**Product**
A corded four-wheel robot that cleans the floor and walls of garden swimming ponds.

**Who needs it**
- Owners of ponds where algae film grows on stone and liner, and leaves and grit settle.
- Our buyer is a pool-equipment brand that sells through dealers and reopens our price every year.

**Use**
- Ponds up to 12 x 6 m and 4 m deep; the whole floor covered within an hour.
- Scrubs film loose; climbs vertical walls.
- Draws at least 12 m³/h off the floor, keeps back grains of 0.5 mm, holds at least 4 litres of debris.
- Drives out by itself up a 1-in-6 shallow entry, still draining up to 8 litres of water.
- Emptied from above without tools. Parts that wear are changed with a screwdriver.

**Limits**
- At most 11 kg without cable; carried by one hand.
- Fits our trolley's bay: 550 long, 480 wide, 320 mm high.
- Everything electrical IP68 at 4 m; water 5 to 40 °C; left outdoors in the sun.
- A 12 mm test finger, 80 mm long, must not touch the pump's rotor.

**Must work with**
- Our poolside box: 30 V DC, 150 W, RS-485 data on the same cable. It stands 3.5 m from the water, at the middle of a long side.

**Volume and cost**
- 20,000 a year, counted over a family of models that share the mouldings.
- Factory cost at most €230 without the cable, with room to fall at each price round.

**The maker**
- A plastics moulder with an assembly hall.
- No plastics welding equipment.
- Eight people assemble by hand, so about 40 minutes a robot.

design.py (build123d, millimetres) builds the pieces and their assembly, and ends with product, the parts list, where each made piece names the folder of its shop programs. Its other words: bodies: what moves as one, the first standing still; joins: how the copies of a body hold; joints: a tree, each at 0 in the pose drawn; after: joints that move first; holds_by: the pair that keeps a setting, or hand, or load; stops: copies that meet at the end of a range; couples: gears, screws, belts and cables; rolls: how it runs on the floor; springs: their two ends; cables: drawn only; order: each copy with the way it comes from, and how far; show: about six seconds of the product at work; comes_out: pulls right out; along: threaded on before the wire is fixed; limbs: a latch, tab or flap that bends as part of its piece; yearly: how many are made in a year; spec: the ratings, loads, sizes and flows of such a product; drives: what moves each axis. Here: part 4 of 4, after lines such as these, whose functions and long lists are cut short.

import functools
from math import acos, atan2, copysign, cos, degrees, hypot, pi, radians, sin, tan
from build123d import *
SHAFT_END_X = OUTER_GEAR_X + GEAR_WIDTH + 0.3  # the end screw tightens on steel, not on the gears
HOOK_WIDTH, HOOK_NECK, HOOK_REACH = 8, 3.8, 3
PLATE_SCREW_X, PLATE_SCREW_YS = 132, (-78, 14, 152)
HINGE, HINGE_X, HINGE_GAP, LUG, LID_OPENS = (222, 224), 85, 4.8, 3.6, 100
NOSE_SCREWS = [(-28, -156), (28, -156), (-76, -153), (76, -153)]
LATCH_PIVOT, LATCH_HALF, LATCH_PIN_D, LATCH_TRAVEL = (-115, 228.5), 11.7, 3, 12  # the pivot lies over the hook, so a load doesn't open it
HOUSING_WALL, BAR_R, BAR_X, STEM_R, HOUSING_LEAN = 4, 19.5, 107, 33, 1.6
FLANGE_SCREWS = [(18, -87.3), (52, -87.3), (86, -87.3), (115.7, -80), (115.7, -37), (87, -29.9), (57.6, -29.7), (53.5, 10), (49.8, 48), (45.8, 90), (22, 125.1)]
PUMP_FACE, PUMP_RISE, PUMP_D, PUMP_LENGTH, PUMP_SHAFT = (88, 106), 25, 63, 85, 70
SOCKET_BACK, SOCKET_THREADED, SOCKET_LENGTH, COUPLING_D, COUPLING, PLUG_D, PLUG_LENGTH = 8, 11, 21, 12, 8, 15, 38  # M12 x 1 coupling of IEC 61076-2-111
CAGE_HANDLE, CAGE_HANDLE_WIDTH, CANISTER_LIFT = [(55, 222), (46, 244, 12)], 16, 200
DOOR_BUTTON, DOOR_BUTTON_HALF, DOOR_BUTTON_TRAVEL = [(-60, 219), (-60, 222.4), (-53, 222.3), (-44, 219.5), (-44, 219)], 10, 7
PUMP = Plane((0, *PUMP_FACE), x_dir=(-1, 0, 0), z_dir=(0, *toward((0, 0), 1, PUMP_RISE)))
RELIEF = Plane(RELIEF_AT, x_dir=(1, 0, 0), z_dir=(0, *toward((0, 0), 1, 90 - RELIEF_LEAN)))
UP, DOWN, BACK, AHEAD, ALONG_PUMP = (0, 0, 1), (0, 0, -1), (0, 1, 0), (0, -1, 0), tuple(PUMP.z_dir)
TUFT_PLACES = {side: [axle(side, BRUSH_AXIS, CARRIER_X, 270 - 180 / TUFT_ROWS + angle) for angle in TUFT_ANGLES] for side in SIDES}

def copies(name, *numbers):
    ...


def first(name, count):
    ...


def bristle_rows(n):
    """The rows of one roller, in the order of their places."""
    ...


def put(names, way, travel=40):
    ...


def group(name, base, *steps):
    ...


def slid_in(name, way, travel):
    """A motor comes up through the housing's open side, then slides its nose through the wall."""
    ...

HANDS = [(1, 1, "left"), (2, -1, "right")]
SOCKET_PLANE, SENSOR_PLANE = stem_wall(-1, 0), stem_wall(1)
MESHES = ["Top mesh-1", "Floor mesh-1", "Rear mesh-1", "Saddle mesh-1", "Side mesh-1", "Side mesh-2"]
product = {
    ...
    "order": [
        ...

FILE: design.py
        group("housing", "Motor housing-1",
              put("Pressure sensor-1", SENSOR_PLANE.z_dir), put("Locknut-1", -SENSOR_PLANE.z_dir, 15),
              {"put": ["Supply socket-1"], "path": [list(SOCKET_PLANE.z_dir * -(SOCKET_LENGTH + 3)), [0, 0, -60]]}, put("Socket nut-1", SOCKET_PLANE.z_dir),
              slid_in("pump motor", ALONG_PUMP, PUMP_SHAFT + 0.6), put("Output nut-3", ALONG_PUMP, 80),
              *[step for n, side, hand in HANDS for step in (slid_in(f"{hand} motor", (side, 0, 0), SHAFT_END_X - BAR_X + 0.3), put(f"Output nut-{n}", (side, 0, 0), 70))],
              put("Desiccant sachet-1", DOWN), put("Control board-1", DOWN, 50), put(first("Board screw", 4), DOWN)),

        group("motor block", "Base plate-1",
              put(first("Drain flap", 2), DOWN), put(first("Flap washer", 4), DOWN), put(first("Flap screw", 4), DOWN),
              put("Housing gasket-1", UP), put("@housing", UP, 150), put(first("Flange screw", 2 * len(FLANGE_SCREWS)), UP),
              {"put": ["Guard grid-1"], "path": [list(PUMP.z_dir * 30), [0, 0, 12], list(PUMP.z_dir * 26), [0, 0, 200]]}, put(first("Grid screw", 2), ALONG_PUMP)),
        *[group(f"{hand} roller", f"Brush carrier-{n}",
                *[put(row, place.x_dir, 20) for row, place in zip(bristle_rows(n), TUFT_PLACES[side])], put(f"Brush drum-{n}", (-side, 0, 0), 125),
                put(f"Brush float-{n}", (-side, 0, 0), 120), put(f"Roller core-{n}", (-side, 0, 0), 120)) for n, side, hand in HANDS],
        group("brush", "Centre support-1", *[put(f"@{hand} roller", (side, 0, 0)) for _, side, hand in HANDS]),
        *[group(f"{hand} {end.lower()} wheel", f"{end} wheel-{n}", put(f"{end} tyre-{n}", (side, 0, 0))) for n, side, hand in HANDS for end in ("Front", "Rear")],
        group("cable", "Cable end-1", put("Strain relief-1", -RELIEF.z_dir, 60)),
        group("nose", "Nose-1", put("@cable", UP), {"put": ["Relief keeper-1"], "path": [[-22, 0, 0], [0, 0, -60]]}, put("Keeper screw-1", UP)),
        group("duct", "Canister closure-1", put("Duct wall-1", BACK), put(first("Closure screw", 2), BACK), put("Intake flap-1", BACK),
              put(copies("Flap washer", 5, 6, 7), BACK), put(copies("Flap screw", 5, 6, 7), BACK)),
        group("canister", "Canister cage-1", *[put(mesh, AHEAD, 200) for mesh in MESHES], put("@duct", AHEAD, 60), *[put(f"Door pin-{n}", (side, 0, 0)) for n, side, _ in HANDS]),
        group("latch", "Latch bracket-1", put("Latch spring-1", UP), {**put("Latch button-1", UP), "path": [[0, 0, 4], [0, 3.7, 0], [0, 0, 40]]}, put("Latch pin-1", (1, 0, 0))),
        group("lid", "Lid-1", put("Window-1", UP), put("@latch", DOWN, 60), put(first("Bracket screw", 2), DOWN)),
        {"put": ["Chassis-1"]},
        *[step for n, side, _ in HANDS for step in (put(f"Brush bush-{n}", (side, 0, 0)), put(f"Tail roller-{n}", BACK), put(f"Roller pin-{n}", (side, 0, 0)))],
        {"put": ["@brush"], "path": [[0, 0, -HOOK_REACH - 0.3], [0, -120, 0]]}, put("Support screw-1", BACK), put("Intake lip-1", DOWN), put(first("Rear float", 2), UP, 120), put(first("Front float", 2), UP, 140),
        # The cable comes with the nose and is laid into its open slot; the sealed and tested motor block follows, and is plugged in through the filter well
        put("@nose", UP, 90), put(first("Nose screw", len(NOSE_SCREWS)), UP), put("Cable clamp-1", (-1, 0, 0)), put(first("Clamp screw", 2), (-1, 0, 0)),
        put("@motor block", DOWN, 220), put(first("Plate screw", 2 * len(PLATE_SCREW_YS)), DOWN), {"put": ["Supply plug-1"], "path": [list(SOCKET_PLANE.z_dir * (COUPLING + 4)), [0, 0, 200]]},
        *[put(names, ALONG_PUMP, 150) for names in ("Pump impeller-1", "Shaft washer-5", "Shaft screw-5", "Guide tube-1", first("Tube screw", 2))],
        *[put(names, (side, 0, 0), 90) for n, side, hand in HANDS for names in (
            f"Layshaft-{n}", copies("Pinion", n, n + 2), f"Idler gear-{n}", f"{hand.title()} side cover-1", f"Wheel guard-{n}", first("Cover screw", 4 * n)[-4:], f"Layshaft sleeve-{n}",
            copies("Pinion", n + 4, n + 6), copies("Shaft washer", n, n + 2), copies("Shaft screw", n, n + 2), f"Brush gear-{n}", f"Brush screw-{n}",
            f"@{hand} front wheel", f"@{hand} rear wheel", [f"Front stub axle-{n}", f"Rear stub axle-{n}"], copies("Axle screw", n, n + 2), copies("Hub cap", n, n + 2))],
        put("@canister", UP, 200), {"put": ["@lid"], "path": [[0, 0, 0.1], [0, 3.2, 0], [0, 0, 80]]}, *[put(f"Hinge pin-{n}", (side, 0, 0)) for n, side, _ in HANDS],
    ],
    "show": [
        {"move": {"intake flap": 45, "pump": 360}, "seconds": 0.3, "steady": True},
        {"move": {"roll": 350, "pump": 2160}, "seconds": 2, "steady": True},
        {"move": {"roll": 0, "pump": 3600}, "seconds": 1.5, "steady": True},
        {"move": {"intake flap": 0, "latch": LATCH_TRAVEL}, "seconds": 0.3},
        {"move": {"lid": LID_OPENS}, "seconds": 0.8},
        {"move": {"canister": CANISTER_LIFT}, "seconds": 0.8},
        {"move": {"door button": DOOR_BUTTON_TRAVEL}, "seconds": 0.2},
        {"move": {"door": 70}, "seconds": 0.6},
    ],
    "spec": {"size": [480, 430, 270], "grams": 10000, "volts": 30, "watts": 150, "ip": 68, "depth_m": 4, "use": "outdoor, wet", "celsius": [5, 40], "ambient": 40},
}
